We rent small assembly and test cells to factories. The short axis in each cell gets hard use and passes from one customer to the next.

1. We need a direct-drive linear motor module with a 200 mm stroke, mounted horizontally. Volume is 400 a year.
2. It moves 1 kg of tool and part at 40 m/s². It gives 52 N continuously and 150 N at peak. Guide and measuring system must be good for 4 m/s.
3. Duty is two full strokes a second, 4,000 hours a year. The guide must last three years, and no cable or hose may fail from flexing.
4. It returns to a position within 0.02 mm.
5. Standing without power or air, it holds against a 120 N push along the stroke. A power cut at full speed must break nothing.
6. It is at most 420 mm long, 62 mm wide and 65 mm high, and weighs at most 2.5 kg. Both ends are free for travel. Connectors may stand out 40 mm on one long side.
7. The cell offers four M5 screws on 100 x 45 mm, two with 8 mm centring sleeves. Tools have four M4 threads on 26 x 25 mm with 8 mm sleeves. Our inductive switches must sense both ends of travel.
8. Our drive has a 325 V link, 9.5 A peak and a thermistor input. Its leads need a 7-pin M17 socket and an 8-pin M9 socket (5 V encoder, 1 V sine and cosine). Air at 6 bar comes through a valve and a 6 mm tube.
9. It works indoors in a guarded, dusty cell at 10 to 40 °C. Metal round the winding must be earthed.
10. Our fitters must be able to renew worn parts and damaged connectors with hand tools, without soldering.
11. This is a premium product; uptime counts before price. The maker is a precision machine shop with bench assembly. The volume pays for a few small moulds and dies, but not for tooling of large parts.

**Design reasoning**

**Twenty-nine million strokes a year**

Two strokes a second for 4,000 hours make 28.8 million strokes, or 5,760 km, a year. Three years make 17,300 km. At 40 m/s² a 200 mm stroke peaks at √(40 × 0.2) = 2.8 m/s and takes 0.14 s, so 4 m/s is a rating for guide and encoder that this stroke never reaches.

The first choice is which half moves. If the motor travels on a fixed magnet track, its power lead, encoder lead and air hose bend with every stroke, and about 1.25 kg of block travels. If I bolt the block down and let the magnet rail run through it, every lead stands still and only about 0.85 kg moves. With the payload that needs 1.85 × 40 = 74 N, against 90 N the other way. I take the moving rail. The price is that the tool hangs on a rail that reaches far out.

The length follows: a 137 mm block, 200 mm of stroke, and at each end an 8 mm buffer and 1.5 mm of overrun give a 356 mm rail. Two 10 mm end plates make it 376 mm.

**The motor pulls as well as pushes**

An ironless motor has no magnetic pull, but it wants magnets on both sides of the coil, and here the magnets travel. I choose an iron core over a single row. Nine teeth at 12 mm stand over eight magnets at 13.5 mm, with a short unwound tooth at each end against cogging. Thirty-two sheets of 0.5 mm make the core 16 mm wide.

Each coil has 150 turns of 0.425 mm wire and about 1 Ω; three in series make a phase. I estimate 27.5 N/A, so 52 N takes 1.9 A and heats the copper with 3 × 3 Ω × 1.9² = 32 W cold, or about 45 W hot. Saturation should still leave 150 N within 9.5 A. The duty asks for 74 × √0.28 = 39 N rms plus friction. The winding is potted in an aluminium housing, which passes the heat on, and a thermistor lies on one coil of each phase.

The core lifts the rail with an estimated 360 N. The rail is therefore one piece of C45 steel, 20 x 12 mm, that serves as back iron, guide and tool carrier. Between rollers 102 mm apart the pull bows it by 5 × 360 × 102³ / (384 × 210,000 × 1,800) = 0.013 mm, which the 0.7 mm air gap can spare. Glue, paint and lift should leave about 0.55 mm.

**Rollers in the rail's own flanks**

A bought ball rail would need a separate magnet carrier on top, which adds height and moving mass. I grind a 90 degree groove into each flank of the rail instead, and run four sealed 17 mm track rollers in them. I estimate an equivalent load of 250 N from pull, payload at full reach and preload. Life is (2,200 / 250)³ million turns × 47 mm = 32,000 km.

The rollers set the width. Their crowns reach 25 mm from the centreline, and their undercuts leave a 2.3 mm wall in a 56 mm block. Two pins are fixed. The other two are eccentric by 0.4 mm, so play is set with a key from below. Pressed pins would need a press at each change of rollers, so all four slip into their bores with 0.03 mm of play, and a set screw from the side locks each. Oiled felts at both ends wipe the grooves.

**Holding with air that is already there**

Springs must close the brake, since it has to hold without power or air. Air can open it without heating the block, as a magnet would. If springs pressed the shoes directly with 890 N each, one piston at 5.5 bar would need 64 mm of bore, wider than the 62 mm allowed. So each spring drives a 10 degree wedge. With friction of 0.08 on slope and back, 303 N becomes 303 / (tan 14.6° + 0.08) = 890 N at a bronze shoe. Less 5 N for the small springs that push each shoe back, two shoes on an oiled rail (0.10) hold about 177 N.

With springs 5% weak, the wedge at the low end of its setting and 0.1 mm of wear, about 140 N is left. At that wear a thicker bronze shim goes in. Two friction angles add up to 9.1°, less than the slope, so the wedges should come free.

A 42 mm piston gives 830 N at 6 bar against 2 × 363 N of open springs. On closed wedges it has 830 - 606 = 224 N over, should they stick. It lifts the wedges 0.9 mm, and the shoes back off 0.16 mm.

**When the power fails in mid-stroke**

The moving mass then carries ½ × 1.85 × 2.83² = 7.4 J. Friction and the closing brake take some of it; I estimate that 5.3 J and 2.1 kN are left for the two buffers of one end. They push 12.5 mm above the rail's axis, which pries 1.8 times that force, 3.8 kN, into the upper M4 rail screw. Class 12.9 yields at 9.7 kN.

**Making 400 a year**

Block, housing and end plates are milled from 6061 bar, so the block's rooms open to its faces: tunnels from the ends, brake cylinder from below, shoe pockets from above. The rollers' bays are undercuts in the tunnels. The rail is milled from end to end, induction hardened and straightened. Then tracks, brake floors and the beds of magnets and scale are ground from one datum, because all of them set gaps. Magnet grid and cover are laser-cut stainless. Small tools pay for themselves on laminations, bobbins and buffers. Rollers, magnets, scale, read head, sockets and air elbow are bought.

**Leads, assembly and service**

Phase leads run from the potted coil board straight through the wall into the M17 socket, and get crimp pins outside, so a new socket needs no solder. The earth lead is screwed to the housing; spring pins earth the core, and a bare seat earths the block. The end plates' seats on the rail are left bare as well, since anodising would cut the plates off from an earth on the rail. The encoder's lead drops through the block and plugs into the side of the read head, reached from below under a small cover.

Rollers, piston and shoes go in first, then the finished magnet rail. The eccentrics are set, and each wedge is gauged for its shim. Wipers, buffers and read head follow. The motor is lowered on dowels against the pull, and the end plates, with steel vanes for the switches, go on last.

Bare hands can't lift the motor squarely off the magnets, so a jig must come with the spares; it isn't in the model yet. It holds the block by its M5 threads and draws the motor up by those in its top. On an M6 spindle the pull of 360 N takes about 0.2 × 360 × 0.006 = 0.43 Nm, which a hand key gives easily. The glue for buffers and shims comes with the spares too.

**Check**

- Stroke: met, 200 mm.
- 1 kg at 40 m/s²: 74 N plus friction against 150 N; to be tested with the motor.
- 52 N and 150 N: to be tested, with the winding's temperature at 40 °C. At 10 W/m²K the block's 0.038 m² sheds 45 W only at 118 K over the air, so the cell's plate must take most of it; the buyer has to say what it can.
- 4 m/s: the rollers turn at 5,100 rpm and 4,000 poles a second pass the read head; both to be tested.
- Guide life: to be tested, with the grease; I estimate 32,000 km against 17,300.
- Flexing leads: met, none moves.
- Return within 0.02 mm: to be tested. At full reach 313 mm of rail and end plate lie between read head and tool, so 6 K of warming use up the 0.02 mm; a correction has to be worked out.
- Holding 120 N: to be tested; worn and with weak springs it is 140 N at a friction of 0.10, and the friction may not fall below 0.086.
- Power cut: to be tested, with the full 7.4 J.
- Size: met, 376 x 56 x 59 mm of 420 x 62 x 65, with sockets 34 mm proud of 40, cable plugs not counted. The straight M9 plug must be measured, and angled if it passes 40.
- Mass: estimated at 2.1 kg; to be weighed.
- Screw patterns, sockets, air and switch vanes: met, with M5 on 100 x 45 mm, M4 on 26 x 25 mm, 8 mm sleeve seats, 7-pin M17 (630 V, 14 A), 8-pin M9, a 6 mm tube and a 9 x 35 mm steel vane at each end.
- Earthing: partly missed. Core, housing and block have an earth path, to be tested on each unit, but the moving rail touches the block only through greased rollers and the brake, so a winding fault could make the tool live. Before release the rail must get a sliding earth contact, which the model doesn't have yet. Its place, material and spring force have to be worked out, and contact, drag, dust and wear at 5,760 km a year have to be tested.
- Service: to be tested. Felts, seals, sockets and rollers change with hand tools and no solder: the pins have 0.03 mm of play, and the jig should lift the motor with 0.43 Nm. Buffers and shims are glued; scraping these off and bonding new ones by hand has to be tested. A burnt winding means a new motor housing.
- Price: not costed.

Some weak spots stay open. At full reach, one kilogram at the plate's face bends the rail down by 0.17 mm, and a tool whose weight lies further out bends it more; I have to ask what the tools allow. Springs 5% strong leave nothing for seal friction at 5.5 bar, so the cell must really supply 6. The brake holds a standing axis and is no emergency brake. The roller is a special. The open magnet rail collects steel dust, and the felts clean only its grooves: for this dusty cell a scraper over its cover has to be added. The flat tips of the far buffers reach 1 mm past the plates' edge; if the power cut's test damages them there, they must move inward.

design.py (build123d, millimetres) builds the pieces and their assembly, and ends with product, the parts list, where each made piece names the folder of its shop programs. Part 1 of 3:

FILE: design.py
"""Direct-drive linear motor module, 200 mm stroke: the block is bolted down, and the magnet rail travels through it."""

import math

from build123d import *


# ---- Block. x runs along the rail from the block's left end, z up from its underside.
LENGTH, WIDTH = 137, 56
CARRIAGE_H, MOTOR_H = 38.5, 20.5
SIDE = WIDTH / 2
AXIS_Z = 19  # the middle of the rail's grooves
STROKE, OVERRUN = 200, 1.5  # at each end the rail can run on so far before a buffer is touched
RUN_RIGHT = 138
EDGE = 0.4  # chamfer of outside edges
LEAD_IN = 0.3  # chamfer of bores and seats
SEAT_D, SEAT_DEPTH = 8, 2  # H7 seat for a centring sleeve
PITCH = {2: 0.4, 2.5: 0.45, 3: 0.5, 4: 0.7, 5: 0.8, 11: 0.75}  # ISO metric; M11 is fine
CLEAR = {2: 2.2, 2.5: 2.7, 3: 3.4, 4: 4.5}
COUNTERSINK = 2.24  # ISO 10642, in diameters

# ---- Buffers
BUFFER_D, BUFFER_TIP_D, BUFFER_H = 10, 6.5, 8
BUFFER_Y, BUFFER_Z = 22.5, 31.5
BUFFER_STEM_D, BUFFER_STEM_L, BUFFER_PLAY = 6, 3.8, 0.1  # the stem is bonded in its hole
BUFFER_HOLE_DEPTH = 4
BUFFER_CORE_D, BUFFER_CORE_H = 3, 4  # cored from the stem
BUFFER_WAIST = 1  # the widest ring stands so far off the block

# ---- Rail, about the middle of its grooves
RAIL_L = LENGTH + 2 * (BUFFER_H + OVERRUN) + STROKE
RAIL_W, RAIL_H, RAIL_EDGE = 20, 12, 0.5
RAIL_X = RAIL_L / 2 - BUFFER_H - OVERRUN - RUN_RIGHT
GROOVE_W, GROOVE_DEPTH = 8, 2.5  # flanks at 45 degrees
GROOVE_Y = RAIL_W / 2 - GROOVE_DEPTH
GROOVE_FLOOR_W = GROOVE_W - 2 * GROOVE_DEPTH
RECESS_DEPTH = 1.3  # beds of the magnets above and the scale tape below, ground true to the tracks
RECESS_PLAY = 0.2
# A power cut at the rated 40 m/s2 leaves 5.3 J for the buffers: 2.1 kN, which pries 3.8 kN into the upper screw. Class 12.9 yields at 9.7 kN.
RAIL_SCREWS = [(4, 1.5), (-4, -1.5)]  # y, z
RAIL_THREAD = 10
RAIL_DOWELS = [(5.5, -2.6), (-5.5, 2.6)]  # pressed into each end, they place and clock its plate
RAIL_DOWEL_D, RAIL_DOWEL_L, RAIL_DOWEL_IN = 2.5, 8, 5
POLE_PITCH, POLES = 13.5, 26  # north and south up in turn
MAGNET_L, MAGNET_W, MAGNET_H = 11.5, 16, 5
MAGNET_XS = [(k - (POLES - 1) / 2) * POLE_PITCH for k in range(POLES)]
GRID_W, GRID_T, GRID_PLAY = 18.5, 0.5, 0.15  # its windows set the magnets' pitch
TAPE_W = 10
COVER_T, COVER_W, COVER_BEND_R, COVER_ANGLE = 0.3, 18, 0.5, 78
MAGNET_Z = RAIL_H / 2 - RECESS_DEPTH
COVER_Z = MAGNET_Z + MAGNET_H  # underside of the cover
COVER_LEG = 3.1  # straight part of each flange, which ends 0.3 above the rail

# ---- End plates, about the rail's end
PLATE_T, PLATE_W, PLATE_H, PLATE_CORNER = 10, 52, 36, 0.7
PLATE_Y, PLATE_Z = PLATE_W / 2 - SIDE, 2.2  # their middle; they are flush with the connector side
PLATE_FACE_HOLES = [(PLATE_Y + a * 13, PLATE_Z + b * 12.5) for a in (-1, 1) for b in (-1, 1)]
PLATE_TOP_HOLES = [PLATE_Y - 5.5, PLATE_Y + 5.5]
PLATE_SIDE_HOLES = [PLATE_Z - 11.5, PLATE_Z + 11.5]
PLATE_TOP_THREAD, PLATE_SIDE_THREAD = 9, 9.5  # depths
HEAD_BORE_D, HEAD_BORE_DEPTH = 7.5, 4.5  # for the rail's M4 screws
KEY_PIN_D, KEY_PIN_L, KEY_PIN_OUT, KEY_PIN_GAP = 2.5, 10, 4, 0.1  # it passes under the rail, so the plate goes on one way only
KEY_PIN_AT = (-8, -RAIL_H / 2 - KEY_PIN_GAP - KEY_PIN_D / 2)
VANE_W, VANE_H, VANE_T = 9, 35, 4
VANE_SHIFT = -0.5
VANE_THREAD = 5.5  # M3

# ---- Window in each end of the carriage, and the rail's way through it
WINDOW_Y, WINDOW_FLOOR, WINDOW_KNEE, WINDOW_ROOF = 24, 11, 21, 30
WINDOW_DEPTH, WINDOW_R = 8.2, 1.6
NOTCH_Y, NOTCH_FLOOR = 10, 9
TUNNEL_DEPTH, TUNNEL_R = 27, 3.2  # room for the rollers
BAY_D, BAY_Y, BAY_ZS = 10, 20.7, (17.5, 19.5)  # an undercut in the tunnel's wall takes each roller's crown
BAY_START, BAY_END = 12, 23.5  # from the end face; it leaves the wall in which the roller's oil plug stops
WAY_Y, WAY_FLOOR = 10.6, 12.3

# ---- Holes in the carriage and the motor housing
SCREW_XS, SCREW_Y = (7, 116), 24.3
SCREW_SLOT_W, SCREW_SLOT_DEPTH, SCREW_THREAD = 8.5, 5.5, 11.5
TOP_HOLES = [(x, y) for x in (29.5, 75.5) for y in (-23.4, 23.4)] + [(7, -8.5), (7, 8.5)]
TOP_THREAD = 8  # depth
SIDE_HOLES = [(x, z) for x in (74, 110) for z in (6.5, 32.5)]
SIDE_THREAD = 8  # depth
BASE_HOLES = [(x, y) for x in (26, 126) for y in (-22.5, 22.5)]  # M5, the first two with seats
BASE_THREAD = 8.5
OIL_THREAD, ROLLER_OIL_THREAD = 6, 3.5  # depths; the roller's plug tightens in its thread's run-out, well short of the crown
# x, z, drilled and tapped depth; they lead to track, wedge and roller
OIL_PORTS = [(63.5, 23, 18.5, OIL_THREAD), (73.5, 23, 18.5, OIL_THREAD), (103, 16.5, 10, OIL_THREAD), (126, 16.5, 7, ROLLER_OIL_THREAD)]
DOWELS = [(22, -24), (126, 24)]
DOWEL_D, DOWEL_L, DOWEL_IN = 3, 10, 6
DOWEL_FIT = 0.02  # holes are reamed so much under for a press fit, or over for a slip fit
DOWEL_PLAY = 0.1  # in the motor housing, for the error in the dowels' distance
CORNER_SCREWS = [(x, y) for x in SCREW_XS for y in (-SCREW_Y, SCREW_Y)]

# ---- Guide
ROLLER_BORE, ROLLER_D, ROLLER_W = 5, 17, 8
ROLLER_HUB_D, ROLLER_RIM_D = 7.4, 11.2
ROLLER_TIP_GAP = 0.5  # the crown stays clear of the groove's floor
ROLLER_Y = GROOVE_Y + ROLLER_TIP_GAP + ROLLER_D / 2
ROLLER_END = 17.5
ROLLER_XS = (ROLLER_END, LENGTH - ROLLER_END)
ROLLER_Z = AXIS_Z - ROLLER_W / 2
PIN_D, PIN_HEAD_D, PIN_HEAD_H, PIN_SEAT_Z = 8, 10, 2.5, 3
PIN_HEAD_BORE, PIN_STEP_D, PIN_STEP_H = 10.4, 7, 1
PIN_PLAY, JOURNAL_PLAY = 0.03, 0.005
PIN_JOURNAL_L, PIN_RELIEF_D, PIN_RELIEF_L, PIN_THREAD_L = 6.3, 3, 1.5, 4.5
PIN_SHOULDER = ROLLER_Z - PIN_SEAT_Z  # heights along a pin, from the seat of its head
PIN_STEP, PIN_RELIEF = PIN_SHOULDER - PIN_STEP_H, PIN_SHOULDER + PIN_JOURNAL_L
PIN_TIP = PIN_RELIEF + PIN_RELIEF_L + PIN_THREAD_L
UNDERCUT, UNDERCUT_W = 0.2, 0.9  # where the grinding wheel runs out
PIN_KEY, PIN_KEY_DEPTH = 4, 3
ECCENTRIC = 0.4
LOCK_Z, LOCK_L = 7.5, 6  # the set screw of each pin
NUT_ACCESS_D = 11.5

# ---- Wipers
WIPER_T, WIPER_PLAY = 7.2, 0.1
WIPER_XS = (WINDOW_DEPTH - WIPER_T / 2, LENGTH - WINDOW_DEPTH + WIPER_T / 2)
WIPER_SCREW_Y, WIPER_SCREW_SEAT, WIPER_BORE_D, WIPER_THREAD = 20, 3.5, 6, 6  # from below, so the motor stays on
OIL_HOLE_D, OIL_HOLE_AT = 2.5, (15, 17)
FELT_T, FELT_H, FELT_BACK, FELT_PRESS = 4, 8, 17, 0.4

# ---- Holding brake: springs close it, air opens it
BRAKE_X = 92
BORE_D, BORE_ROOF = 42, 12.6
ENTRY_D, ENTRY_TOP, ENTRY_ANGLE = 43.2, 6.3, 30  # the piston's seal passes the air way in this wider mouth, and is squeezed by the cone above it
ENTRY_CONE = (ENTRY_D - BORE_D) / 2 / math.tan(math.radians(ENTRY_ANGLE))
LID_SEAT, LID_T, LID_PLAY = 3, 2.8, 0.2
LID_SPIGOT_H, LID_SPIGOT_PLAY = 1.3, 0.1
LID_CORNERS = [(17, 26), (24.6, 7)]  # of one quarter
LID_R = 3.5
LID_SCREWS = [(a * 12.5, b * 22) for a in (-1, 1) for b in (-1, 1)]
LID_THREAD = 6.5
LID_CORD, LID_GLAND_DEPTH, LID_GLAND_W = 1, 0.75, 1.4
CORD, GLAND_DEPTH, GLAND_W = 1.5, 1.2, 2  # of the piston's O-ring
PISTON_H, PISTON_PLAY = 6.5, 0.15  # it floats on its seal, and can lean to meet both wedges
PISTON_Z = LID_SEAT + LID_SPIGOT_H
PISTON_LAND = 0.8
PISTON_SLOT_W, PISTON_SLOT_DEPTH = 4, 1.2
PISTON_LIFT = round(BORE_ROOF - PISTON_Z - PISTON_H, 2)
SHOE_H, SHOE_NOSE_H, SHOE_PLAY, SHOE_HEADROOM = 5, 2.4, 0.1, 0.15
SHOE_NECK_W, SHOE_W, SHOE_FORK_W = 12, 23, 13.4
SHOE_FRONT, SHOE_BACK = 13.4, 19
SHOE_POCKET_W, SHOE_POCKET_FRONT, SHOE_POCKET_BACK, SHOE_POCKET_R = 24.6, 12.6, 20, 2.1
# Each side is set on its own rail: the shim is picked from 0.3 to 0.7 in steps of 0.05, so that the wedge comes to rest within 0.15 of WEDGE_TOP.
SHIM_T, SHIM_W, SHIM_H = 0.5, SHOE_FORK_W - 0.4, 4.6
WEAR_GAP = 0.9  # between piston and wedges: they can follow shoes that wear by 0.15, and a thicker shim then brings the force back
WEDGE_D, WEDGE_PLAY, WEDGE_Y, WEDGE_ANGLE = 13, 0.04, 19.4, 10
WEDGE_BORE_FLOOR = BORE_ROOF - 0.3  # the bores break well into the cylinder, above the reach of its seal
WEDGE_FLAT = 3.4  # from its axis, level with the grooves
WEDGE_FOOT, WEDGE_STEP = PISTON_Z + PISTON_H + WEAR_GAP, 13.6
WEDGE_TOP = AXIS_Z + SHOE_H / 2 + WEAR_GAP + 0.1  # the spring stays above the shoe, however far the wedge follows
WEDGE_SPIGOT_D, WEDGE_SPIGOT_H, WEDGE_ROOT_R = 6.6, 2.5, 0.5
WEDGE_LIFT = round(PISTON_LIFT - WEAR_GAP, 2)
SHOE_SLOPE = WEDGE_Y - WEDGE_FLAT - SHIM_T / math.cos(math.radians(WEDGE_ANGLE))
SHOE_LIFT = round(WEDGE_LIFT * math.tan(math.radians(WEDGE_ANGLE)), 3)
RETURN_X, RETURN_HOLE_D, RETURN_HOLE_DEPTH = 9, 3, 4
RETURN_SPRING = dict(wire=0.35, outer=2.8, active_coils=5, free_length=6.2, fitted_length=round(SHOE_FRONT + RETURN_HOLE_DEPTH - SHOE_POCKET_FRONT, 2))
CAP_W, CAP_FRONT, CAP_BACK, CAP_SEAT, CAP_R, CAP_PLAY = 31, 13, 26.6, 34.5, 3.2, 0.1
CAP_SCREW_X, CAP_SCREW_Y, CAP_THREAD = 10, 22.6, 7.5
# 303 N closed; 363 N and 840 MPa open, at 13.5. With its ends ground it is solid at 12.4, and EN 13906-1 asks for 1.04 of reserve.
BRAKE_SPRING = dict(wire=2.25, outer=12.6, active_coils=3.5, free_length=18.9, fitted_length=14.4)
AIR_X, AIR_Z, AIR_THREAD, AIR_WAY_D, AIR_WAY_Z = 89, 6.7, 4.2, 1.5, 5.4

# ---- Primary: nine wound teeth over eight poles
CORE_X, AIR_GAP = 70, 0.7  # the glue under magnets and cover, the paint and the rail's lift leave 0.55 to run in
TEETH = 9
TOOTH_PITCH = 8 * POLE_PITCH / TEETH
TOOTH_W, TOOTH_H, YOKE_H = 5, 17.3, 6.5
END_TOOTH_W, END_TOOTH_H = 2.5, 12
SHEET_T, SHEETS, SHEET_R = 0.5, 32, 0.25
CORE_W, CORE_L = SHEET_T * SHEETS, 17 * POLE_PITCH / 2 + END_TOOTH_W  # the end teeth stand 17 half poles apart, and 2.2 clear of the last coils
STACK_PLAY = 0.5  # varnished and bonded, the stack may be so much thicker than its sheets; the resin fills what is left
CORE_Z = AXIS_Z + COVER_Z + COVER_T + AIR_GAP  # the face of the teeth
TOOTH_XS = [(k - (TEETH - 1) / 2) * TOOTH_PITCH for k in range(TEETH)]
# Two spring pins carry pull and thrust without play, and earth the core: they bite into the bare edge of every sheet and into the housing.
CORE_PIN_XS, CORE_PIN_Z = (-2 * TOOTH_PITCH, 2 * TOOTH_PITCH), TOOTH_H + 3.3
CORE_PIN_D, CORE_PIN_L, CORE_PIN_WALL, CORE_PIN_CHAMFER, CORE_PIN_SLOT = 4, 24, 0.8, 0.75, 0.48  # ISO 8752
CORE_PIN_DRAW = 0.04  # the housing's holes lie so much higher than the core's, and draw the yoke against the roof of its slot
CORE_PIN_DEPTH = SIDE + CORE_PIN_L / 2
BOBBIN_WALL, BOBBIN_H, BOBBIN_PLAY, BOBBIN_DRAFT = 0.8, 16.8, 0.15, 0.5
BOBBIN_Z = TOOTH_H - BOBBIN_H
BOBBIN_TAPER = round(BOBBIN_H * math.tan(math.radians(BOBBIN_DRAFT)), 2)
BOBBIN_WINDOW = [size + BOBBIN_PLAY for size in (TOOTH_W, CORE_W + STACK_PLAY)]
BOBBIN_TUBE = [size + BOBBIN_TAPER + 2 * BOBBIN_WALL for size in BOBBIN_WINDOW]
BOBBIN_FLANGE, BOBBIN_ROOT_R, BOBBIN_TONGUE_W = BOBBIN_WALL, 0.25, 2
# 150 turns lie in five layers of 30, not nested; with the start lead beside them they take 14.6 of the 15.2 between the flanges.
WIRE_D, LAYERS = 0.47, 5  # 0.425 copper, 0.466 at the most over its enamel (IEC 60317)
WRAP_T = 0.1  # two turns of polyimide tape round each coil: four layers lie between phases
COIL_BUILD = LAYERS * WIRE_D
BOBBIN_L, BOBBIN_W = [size + 2 * (COIL_BUILD + WRAP_T) for size in BOBBIN_TUBE]
BOBBIN_R = BOBBIN_WALL + COIL_BUILD + WRAP_T
COIL_LEAD_X, COIL_LEAD_Z = 2.5, 15.3
POTTING_L, POTTING_W, POTTING_R = 120.4, 24.4, 3.2
POTTING_STEP = 4  # under the short end teeth its ends are stepped back, clear of the wipers
PTC_D, PTC_L, PTC_Z = 2.4, 8, 11
PTC_XS, PTC_Y = TOOTH_XS[1::3], 0.02 - (BOBBIN_W + PTC_D) / 2  # a bead lies against the middle coil of each phase
PRIMARY_GAP = 0.6  # round the primary, in the carriage

# ---- Boards and cable ways in the motor housing
BOARD_T = 1.6
COIL_BOARD_L, COIL_BOARD_Z, COIL_BOARD_H, COIL_BOARD_Y = 105, 10.7, 13.3, -15.2  # about the core's face
PHASE_HOLE_D, COIL_HOLE_D, PHASE_PAD_R = 1.3, 0.8, 3.2
ROOM_DEPTH = CORE_Z + TOOTH_H - CARRIAGE_H
CHANNEL_Y, CHANNEL_END, ROOM_Y, ROOM_R = 20.5, 135, 26, 3.1
ROOM_WALL = 14
NEAR_ROOM, FAR_ROOM = (52, 88), (34, 110)
SLOT_START, SLOT_WALL, SLOT_Y, SLOT_DEPTH = 13.5, 12.8, 19.1, 16  # for the coil board
POTTED_END = 124  # beyond it a core of the potting mould keeps the encoder's channel free
EARTH_AT, EARTH_THREAD = (58, -22.3), 6.5
SIGNAL_BOARD_L, SIGNAL_BOARD_W, SIGNAL_BOARD_AT, SIGNAL_BOARD_SCREWS = 32, 11.8, (74.5, 20), (-5.5, 5.5)
SIGNAL_BOARD_R, SIGNAL_BOARD_THREAD = 0.5, 4.2
JST_W, JST_L, JST_H, JST_PLUG_W, JST_PLUG_H, JST_PLUG_L, JST_PLUG_IN = 10, 4.25, 2.9, 8.6, 1.9, 5, 3  # JST SH, 8 ways
JST_GRIP, JST_MOUTH = 0.04, SIGNAL_BOARD_L / 2 - 0.8

# ---- Earth tag, on a spot that is masked from the anodising
SOLDER_TAG_HOLE = 3.2  # screw hole
SOLDER_TAG_RING = 5.5  # ring's outside diameter
SOLDER_TAG_T = 0.3  # sheet thickness
SOLDER_TAG_BEND = 4.5  # from the screw to the bend
SOLDER_TAG_TAIL = 7.5  # from the bend to the tail's end
SOLDER_TAG_WIDE = 3  # tail width
SOLDER_TAG_EYE = 1.4  # wire eye
SOLDER_TAG_ANGLE = 0  # the tail's rise from flat
LOCK_WASHER_D, LOCK_WASHER_T = 6, 0.4

# ---- Read head
READER_X, READER_GAP = 43, 0.25
READER_L, READER_W, READER_EARS_L, READER_EAR_T, READER_SEAT, READER_R = 18, 11, 32, 3, 6, 3
READER_PLAY, READER_SCREW_X = 0.2, 12.5
READER_SHIM_D, READER_SHIM_T = 6, 0.5  # DIN 988 rings on top of its ears set the gap, in steps of 0.1
READER_Z = READER_SEAT - READER_SHIM_T
# The motor's lead hangs down through the carriage, and is plugged into the head in an open well in the underside.
LEAD_D, LEAD_Z, LEAD_HOLE_D, LEAD_HOLE_Y = 2.4, 5, 11, 19.5
WELL_W, WELL_DEPTH, WELL_R = 18, 8, 6
HATCH_CORNERS = [(17, READER_W / 2), (17, 13), (7.5, 26.4)]  # of one half, about the head
HATCH_SEAT, HATCH_T, HATCH_R, HATCH_PLAY, HATCH_THREAD = 2.8, 1, 3.2, 0.2, 6
HATCH_SCREWS = [(-12.5, 11), (12.5, 11)]

# ---- Sockets and the air elbow
POWER_AT, POWER_FLANGE, POWER_FLANGE_T, POWER_SCREW_PITCH = (101, 48.7), 19.6, 2.2, 15.6
POWER_OUT, POWER_MOUTH, POWER_BODY_D, POWER_THREAD_D = 24, -33.8, 18.4, 17  # M17 x 1
POWER_INSERT_D, POWER_PIN_CIRCLE, POWER_HOLE_D, POWER_THREAD = 14.6, 8.4, 11, 5
SWIVEL_OUT, SWIVEL_D, SWIVEL_L = 11, 14, 4  # the elbow's spigot in the flange
POWER_SEAM, POWER_SCREW_D, POWER_SCREW_X = 0.25, 4.2, 6.4  # the joints of the elbow's halves, and the screw that shuts them
POWER_LAND_W, POWER_LAND_H = 3.5, 0.1  # a flat land runs along its top and its underside
POWER_BACK, POWER_BACK_W, POWER_BACK_ROOTS = 9.6, 8, (4.5, 7.7)  # the flat back off the barrel's axis; its flanks flare toward the corner
PHASE_PADS = [(POWER_AT[0] - CORE_X + a * PHASE_PAD_R, POWER_AT[1] - CORE_Z + b * PHASE_PAD_R) for a, b in ((0, 1), (-1, 0), (1, 0))]  # U, V, W, straight behind the socket
SIGNAL_AT = (129.5, 48.2)
SIGNAL_THREAD_D, SIGNAL_THREAD = 11, 10.5  # the plug of its lead, 9.4 over the corners, passes the thread's core
SIGNAL_INSERT_D = 6.6
BANJO_OUT, BANJO_TILT = 5.5, 17  # the tube's axis off the wall, and its swivel


# ---------------------------------------------------------------- holes

UP = (Align.CENTER, Align.CENTER, Align.MIN)
DOWN = (Align.CENTER, Align.CENTER, Align.MAX)


def turned(*points):
    """A solid of revolution about Z through (radius, z) points."""
    with BuildPart() as body:
        with BuildSketch(Plane.XZ):
            Polygon(*points, align=None)
        revolve(axis=Axis.Z)
    return body.part


def hole(*steps, point=False, lead=LEAD_IN):
    """The room of a stepped hole, down from z = 0: (diameter, depth) for each step, with a lead-in and perhaps a drill point."""
    points, top = [(0, 0), (steps[0][0] / 2 + lead, 0)], lead
    for d, depth in steps:
        points += [(d / 2, -top), (d / 2, -depth)]
        top = depth
    points.append((0, -top - point * d / 2 / math.tan(math.radians(59))))
    return turned(*dict.fromkeys(points))


def drill_depth(d, thread):
    """The tap drill goes two pitches beyond the thread."""
    return round(thread + 2 * PITCH[d], 1)


def tapped(d, thread, seat=False, drilled=None, lead=LEAD_IN):
    """A blind tapped hole, perhaps under the seat of a centring sleeve."""
    steps = [(SEAT_D, SEAT_DEPTH)] * seat + [(d, thread), (d - PITCH[d], drilled or drill_depth(d, thread))]
    return hole(*steps, point=True, lead=lead)


def reamed(d, fit, pin_in):
    """A blind hole for a dowel that goes pin_in deep."""
    return hole((d + fit, pin_in + 0.5), (d - 0.2, pin_in + 1.5), point=True)


def countersunk(d, depth):
    """A clearance hole for an ISO 10642 screw."""
    return hole((CLEAR[d], depth), lead=(COUNTERSINK * d - CLEAR[d]) / 2)


def sink(tool, normal, *places):
    """Cuts a hole at each place on a face whose outward normal is given."""
    with Locations(*[Plane(place, z_dir=normal) for place in places]):
        add(tool, mode=Mode.SUBTRACT)


def panel(x0, x1, y0, y1, r=0):
    """A rectangle between its edges, for the open sketch."""
    with Locations(((x0 + x1) / 2, (y0 + y1) / 2)):
        RectangleRounded(abs(x1 - x0), abs(y1 - y0), r) if r else Rectangle(abs(x1 - x0), abs(y1 - y0))


def mirrored(points):
    """A half outline and its image across the first coordinate."""
    return points + [(-a, b) for a, b in reversed(points)]


PX, NX, PY, NY, PZ, NZ = (1, 0, 0), (-1, 0, 0), (0, 1, 0), (0, -1, 0), (0, 0, 1), (0, 0, -1)


# ---------------------------------------------------------------- outlines


def window_outline(floor, r, inset=0):
    """The window, in y and z."""
    slope = WINDOW_ROOF - WINDOW_KNEE
    with BuildSketch() as window:
        Polygon(*mirrored([(WINDOW_Y - inset, floor), (WINDOW_Y - inset, WINDOW_KNEE), (WINDOW_Y - slope, WINDOW_ROOF - inset)]), align=None)
        fillet(window.vertices(), r)
    return window.sketch


def mouth_outline():
    """The window at the end face, with a shallow notch under the rail."""
    with BuildSketch() as mouth:
        add(window_outline(WINDOW_FLOOR, WINDOW_R))
        panel(-NOTCH_Y, NOTCH_Y, NOTCH_FLOOR, AXIS_Z, WINDOW_R)
    return mouth.sketch


def lid_outline(inset=0):
    """The cylinder cover and its recess."""
    (x0, y0), (x1, y1) = LID_CORNERS
    with BuildSketch() as lid:
        Polygon(*mirrored([(x0, -y0), (x1, -y1), (x1, y1), (x0, y0)]), align=None)
        fillet(lid.vertices(), LID_R)
        if inset:
            offset(amount=-inset)
    return lid.sketch


def reader_outline():
    """The recess of the read head's ears."""
    with BuildSketch() as recess:
        with Locations((READER_X, 0)):
            RectangleRounded(READER_EARS_L + 2 * READER_PLAY, READER_W + 2 * READER_PLAY, READER_R + READER_PLAY)
    return recess.sketch


def well_outline():
    """The well in which the read head is plugged in."""
    with BuildSketch() as well:
        panel(READER_X - WELL_W / 2, READER_X + WELL_W / 2, -READER_W / 2, LEAD_HOLE_Y + LEAD_HOLE_D / 2, WELL_R)
    return well.sketch


def hatch_outline(inset=0):
    """The lead cover and its recess, about the read head."""
    with BuildSketch() as hatch:
        Polygon(*mirrored(HATCH_CORNERS), align=None)
        fillet(hatch.vertices(), HATCH_R)
        if inset:
            offset(amount=-inset)
    return hatch.sketch


def shoe_pocket_outline(side):
    """The pocket of a brake shoe, with the slot that guides its neck."""
    with BuildSketch() as pocket:
        panel(BRAKE_X - SHOE_POCKET_W / 2, BRAKE_X + SHOE_POCKET_W / 2, side * SHOE_POCKET_FRONT, side * SHOE_POCKET_BACK, SHOE_POCKET_R)
        panel(BRAKE_X - SHOE_NECK_W / 2, BRAKE_X + SHOE_NECK_W / 2, side * WAY_Y / 2, side * SHOE_BACK)
    return pocket.sketch


def primary_outline(length=POTTING_L):
    with BuildSketch() as primary:
        with Locations((CORE_X, 0)):
            RectangleRounded(length, POTTING_W, POTTING_R)
    return primary.sketch


def motor_room_outline():
    """The room in the motor housing: the primary, the chamber of the power leads, and the encoder's channel round the far side."""
    with BuildSketch() as room:
        add(primary_outline())
        panel(SLOT_START, CHANNEL_END, -CHANNEL_Y, 0, ROOM_R)
        panel(*NEAR_ROOM, -ROOM_Y, 0, ROOM_R)
        panel(*FAR_ROOM, ROOM_WALL, ROOM_Y, ROOM_R)
        panel(FAR_ROOM[0], CHANNEL_END, ROOM_WALL, CHANNEL_Y, ROOM_R)
        panel(SCREW_XS[1], CHANNEL_END, -CHANNEL_Y, CHANNEL_Y, ROOM_R)
    return room.sketch


def board_slot_outline():
    """The deeper slot of the coil board, which runs on behind the signal socket."""
    with BuildSketch() as slot:
        panel(SLOT_START, CHANNEL_END, -SLOT_Y, -SLOT_WALL, ROOM_R)
    return slot.sketch


def yoke_slot_outline():
    with BuildSketch() as slot:
        with Locations((CORE_X, 0)):
            RectangleRounded(POTTING_L, CORE_W + STACK_PLAY, WINDOW_R)
    return slot.sketch


def lamination_corners():
    """The comb, in x and z, with the face of its teeth at 0; short unwound teeth at its ends work against cogging."""
    end = [(-CORE_L / 2, TOOTH_H + YOKE_H), (-CORE_L / 2, TOOTH_H - END_TOOTH_H), (END_TOOTH_W - CORE_L / 2, TOOTH_H - END_TOOTH_H), (END_TOOTH_W - CORE_L / 2, TOOTH_H)]
    teeth = [(x + a * TOOTH_W / 2, z) for x in TOOTH_XS for a, z in ((-1, TOOTH_H), (-1, 0), (1, 0), (1, TOOTH_H))]
    return end + teeth + [(-x, z) for x, z in reversed(end)]


def lamination_outline():
    with BuildSketch() as comb:
        Polygon(*lamination_corners(), align=None)
        fillet(comb.vertices(), SHEET_R)
    return comb.sketch


def wiper_outline():
    """The wiper holder, in y and z."""
    with BuildSketch() as holder:
        add(window_outline(WINDOW_FLOOR, WINDOW_R + WIPER_PLAY, WIPER_PLAY))
        split(bisect_by=Plane.YZ.offset(WAY_Y), keep=Keep.TOP)
    return holder.sketch


def felt_corners():
    """The felt, in y and in z about the grooves; its nose stands a little into the tracks."""
    half = [(GROOVE_Y + ROLLER_TIP_GAP, GROOVE_FLOOR_W / 2 + ROLLER_TIP_GAP + FELT_PRESS), (RAIL_W / 2 - FELT_PRESS, FELT_H / 2), (FELT_BACK, FELT_H / 2)]
    return [(y, -z) for y, z in half] + half[::-1]


# ---------------------------------------------------------------- the block


def make_carriage():
    with BuildPart() as carriage:
        Box(LENGTH, WIDTH, CARRIAGE_H, align=(Align.MIN, Align.CENTER, Align.MIN))
        chamfer(carriage.edges(), EDGE)
        top = Plane.XY.offset(CARRIAGE_H)

        # windows and roller tunnels, from both ends
        for x, way in ((0, 1), (LENGTH, -1)):
            extrude(Plane.YZ.offset(x) * mouth_outline(), WINDOW_DEPTH, dir=(way, 0, 0), mode=Mode.SUBTRACT)
            extrude(Plane.YZ.offset(x) * window_outline(WAY_FLOOR, TUNNEL_R), TUNNEL_DEPTH, dir=(way, 0, 0), mode=Mode.SUBTRACT)
            sink(hole((BUFFER_STEM_D, BUFFER_HOLE_DEPTH)), (-way, 0, 0), (x, -BUFFER_Y, BUFFER_Z), (x, BUFFER_Y, BUFFER_Z))
            with BuildSketch(Plane.YZ.offset(x + way * BAY_START)):
                with Locations(*[(side * BAY_Y, sum(BAY_ZS) / 2) for side in (-1, 1)]):
                    SlotCenterToCenter(BAY_ZS[1] - BAY_ZS[0], BAY_D, rotation=90)
            extrude(amount=way * (BAY_END - BAY_START), mode=Mode.SUBTRACT)

        # room for the primary and the rail, from above
        with BuildSketch(top):
            with Locations((CORE_X, 0)):
                RectangleRounded(POTTING_L + 2 * PRIMARY_GAP, POTTING_W + 2 * PRIMARY_GAP, POTTING_R)
        extrude(amount=CORE_Z - AIR_GAP - CARRIAGE_H, mode=Mode.SUBTRACT)
        with BuildSketch(Plane.XY.offset(WAY_FLOOR)):
            panel(TUNNEL_DEPTH - 6, LENGTH - TUNNEL_DEPTH + 6, -WAY_Y, WAY_Y)
        extrude(amount=WINDOW_ROOF - WAY_FLOOR, mode=Mode.SUBTRACT)

        # roller pins, their nuts and their locks
        for x, side in [(x, side) for x in ROLLER_XS for side in (-1, 1)]:
            sink(hole((PIN_HEAD_BORE, PIN_SEAT_Z), (PIN_D, WAY_FLOOR + 1)), NZ, (x, side * ROLLER_Y, 0))
            sink(hole((PIN_D, 1)), NZ, (x, side * ROLLER_Y, PIN_SEAT_Z))
            sink(hole((NUT_ACCESS_D, CARRIAGE_H - WINDOW_KNEE), lead=0), PZ, (x, side * ROLLER_Y, CARRIAGE_H))
            sink(hole((4, SIDE - ROLLER_Y - 2)), (0, side, 0), (x, side * SIDE, LOCK_Z))

        # brake cylinder, with the seats of its cover and seal, and the air port
        extrude(Pos(BRAKE_X, 0) * lid_outline(), LID_SEAT, dir=PZ, mode=Mode.SUBTRACT)
        sink(hole((ENTRY_D + 2 * LID_GLAND_W, LID_GLAND_DEPTH), lead=0), NZ, (BRAKE_X, 0, LID_SEAT))
        with Locations((BRAKE_X, 0, 0)):
            add(turned((0, LID_SEAT), (ENTRY_D / 2, LID_SEAT), (ENTRY_D / 2, ENTRY_TOP), (BORE_D / 2, ENTRY_TOP + ENTRY_CONE), (BORE_D / 2, BORE_ROOF), (0, BORE_ROOF)), mode=Mode.SUBTRACT)
        sink(tapped(3, LID_THREAD), NZ, *[(BRAKE_X + x, y, LID_SEAT) for x, y in LID_SCREWS])
        sink(hole((5, AIR_THREAD), (5 - PITCH[5], AIR_THREAD + 1.3)), NY, (AIR_X, -SIDE, AIR_Z))
        sink(hole((AIR_WAY_D, SIDE - BORE_D / 2 + 1), lead=0), NY, (AIR_X, -SIDE, AIR_WAY_Z))

        # shoe pockets, wedge bores and the seats of the caps
        for side in (-1, 1):
            extrude(top * shoe_pocket_outline(side), CARRIAGE_H - AXIS_Z + SHOE_H / 2, dir=NZ, mode=Mode.SUBTRACT)
            sink(hole((WEDGE_D, CAP_SEAT - WEDGE_BORE_FLOOR)), PZ, (BRAKE_X, side * WEDGE_Y, CAP_SEAT))
            sink(tapped(3, CAP_THREAD), PZ, *[(BRAKE_X + a * CAP_SCREW_X, side * CAP_SCREW_Y, CAP_SEAT) for a in (-1, 1)])
        with BuildSketch(top):
            panel(BRAKE_X - CAP_W / 2, BRAKE_X + CAP_W / 2, -CAP_BACK, CAP_BACK, CAP_R)
        extrude(amount=CAP_SEAT - CARRIAGE_H, mode=Mode.SUBTRACT)

        # read head, the well of its plug with the seat of the cover, and the lead's way up to the motor
        extrude(reader_outline(), READER_SEAT, dir=PZ, mode=Mode.SUBTRACT)
        with BuildSketch():
            with Locations((READER_X, 0)):
                RectangleRounded(READER_L + 2 * READER_PLAY, READER_W + 2 * READER_PLAY, READER_R + READER_PLAY)
        extrude(amount=WAY_FLOOR + 1, mode=Mode.SUBTRACT)
        extrude(well_outline(), WELL_DEPTH, dir=PZ, mode=Mode.SUBTRACT)
        extrude(Pos(READER_X, 0) * hatch_outline(), HATCH_SEAT, dir=PZ, mode=Mode.SUBTRACT)
        sink(tapped(3, HATCH_THREAD), NZ, *[(READER_X + x, y, HATCH_SEAT) for x, y in HATCH_SCREWS])
        sink(hole((LEAD_HOLE_D, CARRIAGE_H)), PZ, (READER_X, LEAD_HOLE_Y, CARRIAGE_H))
        sink(hole((3, WAY_FLOOR - READER_SEAT + 1)), NZ, *[(READER_X + a * READER_SCREW_X, 0, READER_SEAT) for a in (-1, 1)])

        # the motor's screws and dowels, and the wipers' screws
        sink(tapped(4, SCREW_THREAD), PZ, *[(x, y, CARRIAGE_H) for x, y in CORNER_SCREWS])
        sink(reamed(DOWEL_D, -DOWEL_FIT, DOWEL_IN), PZ, *[(x, y, CARRIAGE_H) for x, y in DOWELS])
        wiper_screw = hole((WIPER_BORE_D, WIPER_SCREW_SEAT), (CLEAR[3], WINDOW_FLOOR + 1))
        sink(wiper_screw, NZ, *[(x, side * WIPER_SCREW_Y, 0) for x in WIPER_XS for side in (-1, 1)])

        # mounting threads and oil ports
        sink(tapped(5, BASE_THREAD, seat=True), NZ, *[(x, y, 0) for x, y in BASE_HOLES[:2]])
        sink(tapped(5, BASE_THREAD - 1), NZ, *[(x, y, 0) for x, y in BASE_HOLES[2:]])
        sink(tapped(4, SIDE_THREAD, seat=True), NY, *[(x, -SIDE, z) for x, z in SIDE_HOLES])
        for x, z, depth, thread in OIL_PORTS:
            sink(tapped(3, thread, drilled=depth), NY, (x, -SIDE, z))
    return carriage.part


def power_screws():
    return [(POWER_AT[0] + a * POWER_SCREW_PITCH / 2, POWER_AT[1] + b * POWER_SCREW_PITCH / 2) for a in (-1, 1) for b in (-1, 1)]


def make_motor_housing():
    """Its underside is z = 0."""
    with BuildPart() as housing:
        Box(LENGTH, WIDTH, MOTOR_H, align=(Align.MIN, Align.CENTER, Align.MIN))
        chamfer(housing.edges(), EDGE)

        # corner screws in open counterbores, and the sleeve seats on top
        with BuildSketch(Plane.XY.offset(MOTOR_H)):
            for x, y in CORNER_SCREWS:
                with Locations((x, y + math.copysign(5, y))):
                    SlotCenterToCenter(10, SCREW_SLOT_W, rotation=90)
        extrude(amount=-SCREW_SLOT_DEPTH, mode=Mode.SUBTRACT)
        sink(hole((CLEAR[4], MOTOR_H)), NZ, *[(x, y, 0) for x, y in CORNER_SCREWS])
        sink(tapped(4, TOP_THREAD, seat=True), PZ, *[(x, y, MOTOR_H) for x, y in TOP_HOLES])
        sink(hole((DOWEL_D + DOWEL_PLAY, DOWEL_L - DOWEL_IN + 1), point=True), NZ, *[(x, y, 0) for x, y in DOWELS])

        # rooms of the primary, the boards and the leads
        extrude(motor_room_outline(), ROOM_DEPTH, dir=PZ, mode=Mode.SUBTRACT)
        extrude(board_slot_outline(), SLOT_DEPTH, dir=PZ, mode=Mode.SUBTRACT)
        extrude(yoke_slot_outline(), ROOM_DEPTH + YOKE_H, dir=PZ, mode=Mode.SUBTRACT)
        sink(tapped(3, EARTH_THREAD), NZ, (*EARTH_AT, ROOM_DEPTH))
        sink(tapped(2, SIGNAL_BOARD_THREAD), NZ, *[(SIGNAL_BOARD_AT[0] + x, SIGNAL_BOARD_AT[1], ROOM_DEPTH) for x in SIGNAL_BOARD_SCREWS])

        # the core's pins are driven in from the far side
        pin_hole = hole((CLEAR[CORE_PIN_D], CORE_PIN_DEPTH - CORE_PIN_L), (CORE_PIN_D, CORE_PIN_DEPTH))
        sink(pin_hole, PY, *[(CORE_X + x, SIDE, CORE_Z + CORE_PIN_Z + CORE_PIN_DRAW - CARRIAGE_H) for x in CORE_PIN_XS])

        # sockets
        sink(hole((POWER_HOLE_D, SIDE - SLOT_Y + 1)), NY, (POWER_AT[0], -SIDE, POWER_AT[1] - CARRIAGE_H))
        sink(tapped(2.5, POWER_THREAD), NY, *[(x, -SIDE, z - CARRIAGE_H) for x, z in power_screws()])
        signal_hole = hole((SIGNAL_THREAD_D, SIGNAL_THREAD), (SIGNAL_THREAD_D - PITCH[SIGNAL_THREAD_D], drill_depth(SIGNAL_THREAD_D, SIGNAL_THREAD)))
        sink(signal_hole, NY, (SIGNAL_AT[0], -SIDE, SIGNAL_AT[1] - CARRIAGE_H))
    return housing.part


def make_lead_cover():
    """Shuts the well of the read head's plug; about the head, and its outside is z = 0."""
    with BuildPart() as cover:
        with BuildSketch():
            add(hatch_outline(HATCH_PLAY))
            with Locations(*HATCH_SCREWS):
                Circle(CLEAR[3] / 2, mode=Mode.SUBTRACT)
        extrude(amount=HATCH_T)
    return cover.part


def make_buffer():
    """Its shoulder is z = 0, and its tip points up."""
    stem = (BUFFER_STEM_D - BUFFER_PLAY) / 2
    with BuildPart() as buffer:
        with BuildSketch(Plane.XZ) as section:
            outside = [(stem - 0.3, -BUFFER_STEM_L), (stem - 0.03, 0.8 - BUFFER_STEM_L), (stem, 0), (BUFFER_D / 2 - 0.5, 0), (BUFFER_D / 2, BUFFER_WAIST), (BUFFER_D / 2 - 0.1, 2.5), (BUFFER_TIP_D / 2, BUFFER_H)]
            Polygon((BUFFER_CORE_D / 2, -BUFFER_STEM_L), *outside, (0, BUFFER_H), (0, BUFFER_CORE_H), (BUFFER_CORE_D / 2 - 0.2, BUFFER_CORE_H), align=None)
            fillet(section.vertices().group_by(Axis.Y)[-1].sort_by(Axis.X)[-1], 1)
            fillet(section.vertices().sort_by(Axis.X)[-2], 4)
        revolve(axis=Axis.Z)
    return buffer.part


# ---------------------------------------------------------------- the rail


def make_rail():
    w, h, e = RAIL_W / 2, RAIL_H / 2, RAIL_EDGE
    with BuildPart() as rail:
        with BuildSketch(Plane.YZ):
            flank = [(w - e, -h), (w, e - h), (w, -GROOVE_W / 2), (GROOVE_Y, -GROOVE_FLOOR_W / 2)]
            Polygon(*mirrored(flank + [(y, -z) for y, z in reversed(flank)]), align=None)
            for width, z in ((MAGNET_W, h), (TAPE_W, -h)):
                with Locations((0, z)):
                    Rectangle(width + RECESS_PLAY, 2 * RECESS_DEPTH, mode=Mode.SUBTRACT)
        extrude(amount=RAIL_L / 2, both=True)
        for end in (-1, 1):
            sink(tapped(4, RAIL_THREAD), (end, 0, 0), *[(end * RAIL_L / 2, y, z) for y, z in RAIL_SCREWS])
            sink(hole((RAIL_DOWEL_D - DOWEL_FIT, RAIL_DOWEL_IN + 0.5), point=True), (end, 0, 0), *[(end * RAIL_L / 2, y, z) for y, z in RAIL_DOWELS])
    return rail.part


COVER_L = RAIL_L - 0.4
COVER_FLAT = COVER_W - 2 * (COVER_BEND_R + COVER_T) * math.tan(math.radians(COVER_ANGLE / 2))  # between the bends


def make_magnet_cover():
    """Its underside is z = 0."""
    with BuildPart() as cover:
        with BuildSketch(Plane.YZ):
            with BuildLine():
                web = Line((0, 0), (COVER_FLAT / 2, 0))
                bend = JernArc(web @ 1, web % 1, COVER_BEND_R, -COVER_ANGLE)
                leg = PolarLine(bend @ 1, COVER_LEG, -COVER_ANGLE)
                edge = PolarLine(leg @ 1, COVER_T, 90 - COVER_ANGLE)
                back = PolarLine(edge @ 1, COVER_LEG, 180 - COVER_ANGLE)
                crown = JernArc(back @ 1, back % 1, COVER_BEND_R + COVER_T, COVER_ANGLE)
                Polyline(crown @ 1, (0, COVER_T), (0, 0))
            make_face()
            mirror(about=Plane.YZ)
        extrude(amount=COVER_L / 2, both=True)
    return cover.part


def grid_outline():
    with BuildSketch() as grid:
        Rectangle(COVER_L, GRID_W)
        with Locations(*[(x, 0) for x in MAGNET_XS]):
            Rectangle(MAGNET_L + GRID_PLAY, MAGNET_W + RECESS_PLAY, mode=Mode.SUBTRACT)
    return grid.sketch


def make_magnet_grid():
    """A ladder of non-magnetic sheet that lies on the rail, under the cover, with a magnet in each window."""
    with BuildPart() as grid:
        extrude(grid_outline(), GRID_T)
    return grid.part


def make_magnet():
    with BuildPart() as magnet:
        Box(MAGNET_L, MAGNET_W, MAGNET_H, align=UP)
        chamfer(magnet.edges().filter_by(Axis.X), LEAD_IN)
    return magnet.part


def make_scale_tape():
    with BuildPart() as tape:
        Box(COVER_L, TAPE_W, RECESS_DEPTH, align=UP)
    return tape.part


def end_plate(out):
    """The plate on the rail's end that points along out (1 or -1); the face on the rail is x = 0."""
    inner, outer, middle = (-out, 0, 0), (out, 0, 0), out * PLATE_T / 2
    with BuildPart() as plate:
        with BuildSketch(Plane.YZ) as face:
            with Locations((PLATE_Y, PLATE_Z)):
                Rectangle(PLATE_W, PLATE_H)
            chamfer(face.vertices(), PLATE_CORNER)
        extrude(amount=out * PLATE_T)
        chamfer(plate.faces().filter_by(Axis.X).edges(), LEAD_IN)

        # the rail's screws and dowels, and the key pin
        sink(hole((HEAD_BORE_D, HEAD_BORE_DEPTH), (CLEAR[4], PLATE_T)), outer, *[(out * PLATE_T, y, z) for y, z in RAIL_SCREWS])
        sink(reamed(RAIL_DOWEL_D, DOWEL_FIT, RAIL_DOWEL_L - RAIL_DOWEL_IN), inner, *[(0, y, z) for y, z in RAIL_DOWELS])
        sink(reamed(KEY_PIN_D, -DOWEL_FIT, KEY_PIN_L - KEY_PIN_OUT), inner, (0, *KEY_PIN_AT))

        # tool faces: M4 screws from behind with sleeve seats in front, M4 threads in two edges, and the vane's in the third
        sink(hole((SEAT_D, HEAD_BORE_DEPTH), (CLEAR[4], PLATE_T)), inner, *[(0, y, z) for y, z in PLATE_FACE_HOLES])
        sink(hole((SEAT_D, SEAT_DEPTH)), outer, *[(out * PLATE_T, y, z) for y, z in PLATE_FACE_HOLES])
        sink(tapped(4, PLATE_TOP_THREAD, seat=True), PZ, *[(middle, y, PLATE_Z + PLATE_H / 2) for y in PLATE_TOP_HOLES])
        sink(tapped(4, PLATE_SIDE_THREAD, seat=True), NY, *[(middle, PLATE_Y - PLATE_W / 2, z) for z in PLATE_SIDE_HOLES])
        sink(tapped(3, VANE_THREAD), PY, *[(middle, PLATE_Y + PLATE_W / 2, z) for z in PLATE_SIDE_HOLES])
    return plate.part


def make_left_end_plate():
    return end_plate(-1)


def make_right_end_plate():
    return end_plate(1)


VANE_HOLES = [(-VANE_SHIFT, z - PLATE_Z) for z in PLATE_SIDE_HOLES]
VANE_R = 0.5


def make_switch_vane():
    """A steel strip that an inductive switch of the machine can sense; it lies on z = 0."""
    with BuildPart() as vane:
        with BuildSketch():
            RectangleRounded(VANE_W, VANE_H, VANE_R)
        extrude(amount=VANE_T)
        sink(countersunk(3, VANE_T), PZ, *[(x, y, VANE_T) for x, y in VANE_HOLES])
    return vane.part


# ---------------------------------------------------------------- the guide


def roller_pin(body_d, offset_x):
    """The underside of its head's seat is z = 0; the journal stands offset_x off the body."""
    r, journal, thread = body_d / 2, (ROLLER_BORE - JOURNAL_PLAY) / 2, PIN_RELIEF + PIN_RELIEF_L
    with BuildPart() as pin:
        add(turned((0, -PIN_HEAD_H), (PIN_HEAD_D / 2 - LEAD_IN, -PIN_HEAD_H), (PIN_HEAD_D / 2, LEAD_IN - PIN_HEAD_H), (PIN_HEAD_D / 2, 0),
                   (r - UNDERCUT, 0), (r - UNDERCUT, UNDERCUT_W), (r, UNDERCUT_W), (r, PIN_STEP - 0.5), (r - 0.1, PIN_STEP), (0, PIN_STEP)))
        with Locations((offset_x, 0, 0)):
            add(turned((0, PIN_STEP), (PIN_STEP_D / 2, PIN_STEP), (PIN_STEP_D / 2, PIN_SHOULDER),
                       (journal - UNDERCUT, PIN_SHOULDER), (journal - UNDERCUT, PIN_SHOULDER + UNDERCUT_W), (journal, PIN_SHOULDER + UNDERCUT_W),
                       (journal, PIN_RELIEF - LEAD_IN), (journal - LEAD_IN, PIN_RELIEF), (PIN_RELIEF_D / 2, PIN_RELIEF), (PIN_RELIEF_D / 2, thread),
                       (2, thread), (2, PIN_TIP - 0.5), (1.5, PIN_TIP), (0, PIN_TIP)))
        with BuildSketch(Plane.XY.offset(-PIN_HEAD_H)):  # ISO 2936 key of 4 mm
            RegularPolygon(PIN_KEY / 2, 6, major_radius=False)
        extrude(amount=PIN_KEY_DEPTH, mode=Mode.SUBTRACT)
        sink(hole((PIN_KEY, PIN_KEY_DEPTH + 1), point=True, lead=0), NZ, (0, 0, -PIN_HEAD_H))
    return pin.part

def make_fixed_pin():
    return roller_pin(PIN_D - PIN_PLAY, 0)


def make_eccentric_pin():
    return roller_pin(PIN_D - PIN_PLAY, ECCENTRIC)


def make_roller_hub():
    with BuildPart() as hub:
        Cylinder(ROLLER_HUB_D / 2, ROLLER_W, align=UP)
        Hole(ROLLER_BORE / 2)
    return hub.part


def make_roller_tyre():
    """The outer ring with its 90 degree crown, and its seals."""
    r, flank = ROLLER_D / 2, GROOVE_DEPTH - ROLLER_TIP_GAP
    seal, rim = ROLLER_HUB_D / 2 + 0.05, ROLLER_RIM_D / 2
    half = [(seal, 0.3), (rim, 0.3), (rim, 0), (r - flank, 0), (r, flank)]
    return turned(*half, *[(a, ROLLER_W - z) for a, z in reversed(half)])


def make_wiper_holder():
    with BuildPart() as holder:
        extrude(Plane.YZ * wiper_outline(), WIPER_T / 2, both=True)
        with BuildSketch(Plane.XZ):  # pocket of the felt
            with Locations((0, AXIS_Z)):
                SlotCenterToCenter(FELT_H, FELT_T, rotation=90)
        extrude(amount=-FELT_BACK, mode=Mode.SUBTRACT)
        for way in (-1, 1):
            sink(hole((OIL_HOLE_D, WIPER_T / 2)), (way, 0, 0), (way * WIPER_T / 2, *OIL_HOLE_AT))
        sink(tapped(3, WIPER_THREAD), NZ, (0, WIPER_SCREW_Y, WINDOW_FLOOR))
    return holder.part


def make_felt():
    with BuildPart() as felt:
        with BuildSketch():
            Polygon(*felt_corners(), align=None)
        extrude(amount=FELT_T)
    return felt.part


# ---------------------------------------------------------------- the brake

GLAND_Z = PISTON_H - PISTON_LAND - GLAND_W


def make_brake_piston():
    r, root = (BORE_D - PISTON_PLAY) / 2, BORE_D / 2 - GLAND_DEPTH
    with BuildPart() as piston:
        with BuildSketch(Plane.XZ):
            Polygon((0, 0), (r - LEAD_IN, 0), (r, LEAD_IN), (r, GLAND_Z), (root, GLAND_Z), (root, GLAND_Z + GLAND_W), (r, GLAND_Z + GLAND_W),
                    (r, PISTON_H - LEAD_IN), (r - LEAD_IN, PISTON_H), (0, PISTON_H), align=None)
        revolve(axis=Axis.Z)
        Box(PISTON_SLOT_W, BORE_D + 2, PISTON_SLOT_DEPTH, align=UP, mode=Mode.SUBTRACT)  # the air gets under it here
    return piston.part


def make_cylinder_cover():
    """The face that seats is z = 0."""
    with BuildPart() as lid:
        extrude(lid_outline(LID_PLAY), LID_T, dir=NZ)
        Cylinder((ENTRY_D - LID_SPIGOT_PLAY) / 2, LID_SPIGOT_H, align=UP)
        chamfer(lid.edges().group_by(Axis.Z)[-1], LEAD_IN)
        sink(countersunk(3, LID_T), NZ, *[(x, y, -LID_T) for x, y in LID_SCREWS])
    return lid.part


def wedge_face(y):
    """The slope of wedge, shim and shoe, y from the origin at the height of the grooves; its normal points at the rail."""
    a = math.radians(WEDGE_ANGLE)
    return Plane((0, y, 0), x_dir=PX, z_dir=(0, -math.cos(a), -math.sin(a)))


def make_brake_wedge():
    """About its axis, with z = 0 at the height of the grooves; the rail lies toward -y."""
    r, foot, top = (WEDGE_D - WEDGE_PLAY) / 2, WEDGE_FOOT - AXIS_Z, WEDGE_TOP - AXIS_Z
    with BuildPart() as wedge:
        with BuildSketch(Plane.XZ) as section:
            Polygon((0, foot), (r - LEAD_IN, foot), (r, foot + LEAD_IN), (r, top - LEAD_IN), (r - LEAD_IN, top), (WEDGE_SPIGOT_D / 2, top),
                    (WEDGE_SPIGOT_D / 2, top + WEDGE_SPIGOT_H - 0.5), (WEDGE_SPIGOT_D / 2 - 0.5, top + WEDGE_SPIGOT_H), (0, top + WEDGE_SPIGOT_H), align=None)
            fillet(section.vertices().sort_by_distance((WEDGE_SPIGOT_D / 2, top, 0))[0], WEDGE_ROOT_R)
        revolve(axis=Axis.Z)
        split(bisect_by=wedge_face(-WEDGE_FLAT), keep=Keep.BOTTOM)
        with BuildSketch(Plane.YZ):  # only its toe reaches down into the cylinder
            panel(0, WEDGE_D, foot - 1, WEDGE_STEP - AXIS_Z, WEDGE_ROOT_R)
        extrude(amount=WEDGE_D, both=True, mode=Mode.SUBTRACT)
    return wedge.part


def shoe_outline():
    with BuildSketch() as shoe:
        panel(-SHOE_W / 2, SHOE_W / 2, SHOE_FRONT, SHOE_BACK)
        panel((SHOE_PLAY - SHOE_NECK_W) / 2, (SHOE_NECK_W - SHOE_PLAY) / 2, GROOVE_Y, SHOE_BACK)
    return shoe.sketch


def make_brake_shoe():
    """About the rail's axis, on its +y side."""
    with BuildPart() as shoe:
        extrude(shoe_outline(), SHOE_H / 2, both=True)
        with BuildSketch(Plane.YZ):  # its nose bears on the groove's floor, clear of the tracks
            for way in (-1, 1):
                panel(0, WAY_Y, way * SHOE_NOSE_H / 2, way * SHOE_H)
        extrude(amount=SHOE_W, both=True, mode=Mode.SUBTRACT)
        with BuildSketch(wedge_face(SHOE_SLOPE)):
            Rectangle(SHOE_FORK_W, 2 * SHOE_H)
        extrude(amount=-SHOE_H, mode=Mode.SUBTRACT)
        sink(hole((RETURN_HOLE_D, RETURN_HOLE_DEPTH), lead=0), NY, (-RETURN_X, SHOE_FRONT, 0), (RETURN_X, SHOE_FRONT, 0))
    return shoe.part


def make_brake_shim():
    """Bonded into the shoe's fork; the wedge slides on z = 0."""
    with BuildPart() as shim:
        Box(SHIM_W, SHIM_H, SHIM_T, align=UP)
    return shim.part


CAP_T = CARRIAGE_H - CAP_SEAT - CAP_PLAY
CAP_LEG_H = CAP_SEAT - AXIS_Z - SHOE_H / 2 - SHOE_HEADROOM
CAP_ROOF = WEDGE_TOP + BRAKE_SPRING["fitted_length"] - CAP_SEAT


def cap_outline():
    with BuildSketch() as cap:
        panel(CAP_PLAY - CAP_W / 2, CAP_W / 2 - CAP_PLAY, CAP_FRONT, CAP_BACK - CAP_PLAY)
        fillet(cap.vertices().group_by(Axis.Y)[-1], CAP_R)
    return cap.sketch


def make_brake_cap():
    """Seats the brake spring and holds the shoe down; its seat is z = 0, the rail's axis y = 0."""
    with BuildPart() as cap:
        extrude(cap_outline(), CAP_T, dir=PZ)
        with BuildSketch():
            panel(-SHOE_W / 2, SHOE_W / 2, SHOE_FRONT, SHOE_BACK)
        extrude(amount=-CAP_LEG_H)
        with Locations((0, WEDGE_Y, CAP_ROOF)):
            Box(SHOE_FORK_W, 2 * CAP_BACK, 2 * CAP_LEG_H, align=DOWN, mode=Mode.SUBTRACT)
        sink(countersunk(3, CAP_T), PZ, (-CAP_SCREW_X, CAP_SCREW_Y, CAP_T), (CAP_SCREW_X, CAP_SCREW_Y, CAP_T))
    return cap.part


def spring(wire, outer, fitted_length, **_):
    with BuildPart() as coil:
        Cylinder(outer / 2, fitted_length, align=UP)
        Hole(outer / 2 - wire)
    return coil.part


def make_brake_spring():
    return spring(**BRAKE_SPRING)


def make_return_spring():
    return spring(**RETURN_SPRING)


def make_o_ring(bore, cord=CORD):
    with BuildPart() as ring:
        Torus((bore + cord) / 2, cord / 2)
    return ring.part


# ---------------------------------------------------------------- the primary


def make_lamination():
    with BuildPart() as sheet:
        with BuildSketch():
            add(lamination_outline())
            with Locations(*[(x, CORE_PIN_Z) for x in CORE_PIN_XS]):
                Circle(CORE_PIN_D / 2, mode=Mode.SUBTRACT)
        extrude(amount=SHEET_T)
    return sheet.part


def bobbin_window(way):
    """Half of the bobbin's window, from its middle to one end, with draft."""
    with BuildPart() as window:
        with BuildSketch(Plane.XY.offset(BOBBIN_H / 2)):
            RectangleRounded(*BOBBIN_WINDOW, BOBBIN_ROOT_R)
        with BuildSketch(Plane.XY.offset(BOBBIN_H / 2 * (1 + way))):
            RectangleRounded(*[size + BOBBIN_TAPER for size in BOBBIN_WINDOW], BOBBIN_ROOT_R + BOBBIN_TAPER / 2)
        loft()
    return window.part


def winding_room(length, width, r):
    """The room between the bobbin's flanges, out to the given size."""
    with BuildPart() as room:
        with BuildSketch(Plane.XY.offset(BOBBIN_FLANGE)):
            RectangleRounded(length, width, r)
            RectangleRounded(*BOBBIN_TUBE, BOBBIN_WALL, mode=Mode.SUBTRACT)
        extrude(amount=BOBBIN_H - 2 * BOBBIN_FLANGE)
        fillet([edge for face in room.faces().filter_by(Axis.Z) for edge in face.inner_wires()[0].edges()], BOBBIN_ROOT_R)
    return room.part


def bobbin_blank():
    """The room that a wound bobbin takes; the coil board rests against the tongue of its upper flange."""
    with BuildPart() as blank:
        with BuildSketch():
            RectangleRounded(BOBBIN_L, BOBBIN_W, BOBBIN_R)
        extrude(amount=BOBBIN_H)
        with BuildSketch(Plane.XY.offset(BOBBIN_H)):
            panel(-BOBBIN_TONGUE_W / 2, BOBBIN_TONGUE_W / 2, COIL_BOARD_Y, 0)
        extrude(amount=-BOBBIN_FLANGE)
    return blank.part


def make_bobbin():
    with BuildPart() as bobbin:
        add(bobbin_blank())
        add(winding_room(2 * BOBBIN_L, 2 * BOBBIN_W, BOBBIN_R), mode=Mode.SUBTRACT)
        for way in (-1, 1):
            add(bobbin_window(way), mode=Mode.SUBTRACT)
    return bobbin.part


def coil_leads():
    """Start and finish of a coil, out through the coil board; about its bobbin's origin."""
    with BuildPart() as wires:
        with BuildSketch(Plane.XZ.offset(BOBBIN_W / 2 - 1)):
            with Locations(*[(a * COIL_LEAD_X, COIL_LEAD_Z - BOBBIN_Z) for a in (-1, 1)]):
                Circle(WIRE_D / 2)
        extrude(amount=1 - BOBBIN_W / 2 - COIL_BOARD_Y + BOARD_T + 0.6)
    return wires.part


def make_coil():
    with BuildPart() as coil:
        add(winding_room(BOBBIN_L - 2 * WRAP_T, BOBBIN_W - 2 * WRAP_T, BOBBIN_R - WRAP_T))
        add(coil_leads())
    return coil.part


def make_coil_wrap():
    """The tape round a coil, from flange to flange."""
    with BuildPart() as wrap:
        with BuildSketch(Plane.XY.offset(BOBBIN_FLANGE)):
            RectangleRounded(BOBBIN_L, BOBBIN_W, BOBBIN_R)
            offset(amount=-WRAP_T, mode=Mode.SUBTRACT)
        extrude(amount=BOBBIN_H - 2 * BOBBIN_FLANGE)
        add(coil_leads(), mode=Mode.SUBTRACT)
    return wrap.part


def make_thermistor():
    """One of the three beads, in its sleeve; it lies along x."""
    with BuildPart() as ptc:
        Cylinder(PTC_D / 2, PTC_L, rotation=(0, 90, 0))
        chamfer(ptc.edges().filter_by(GeomType.CIRCLE), 0.5)
    return ptc.part
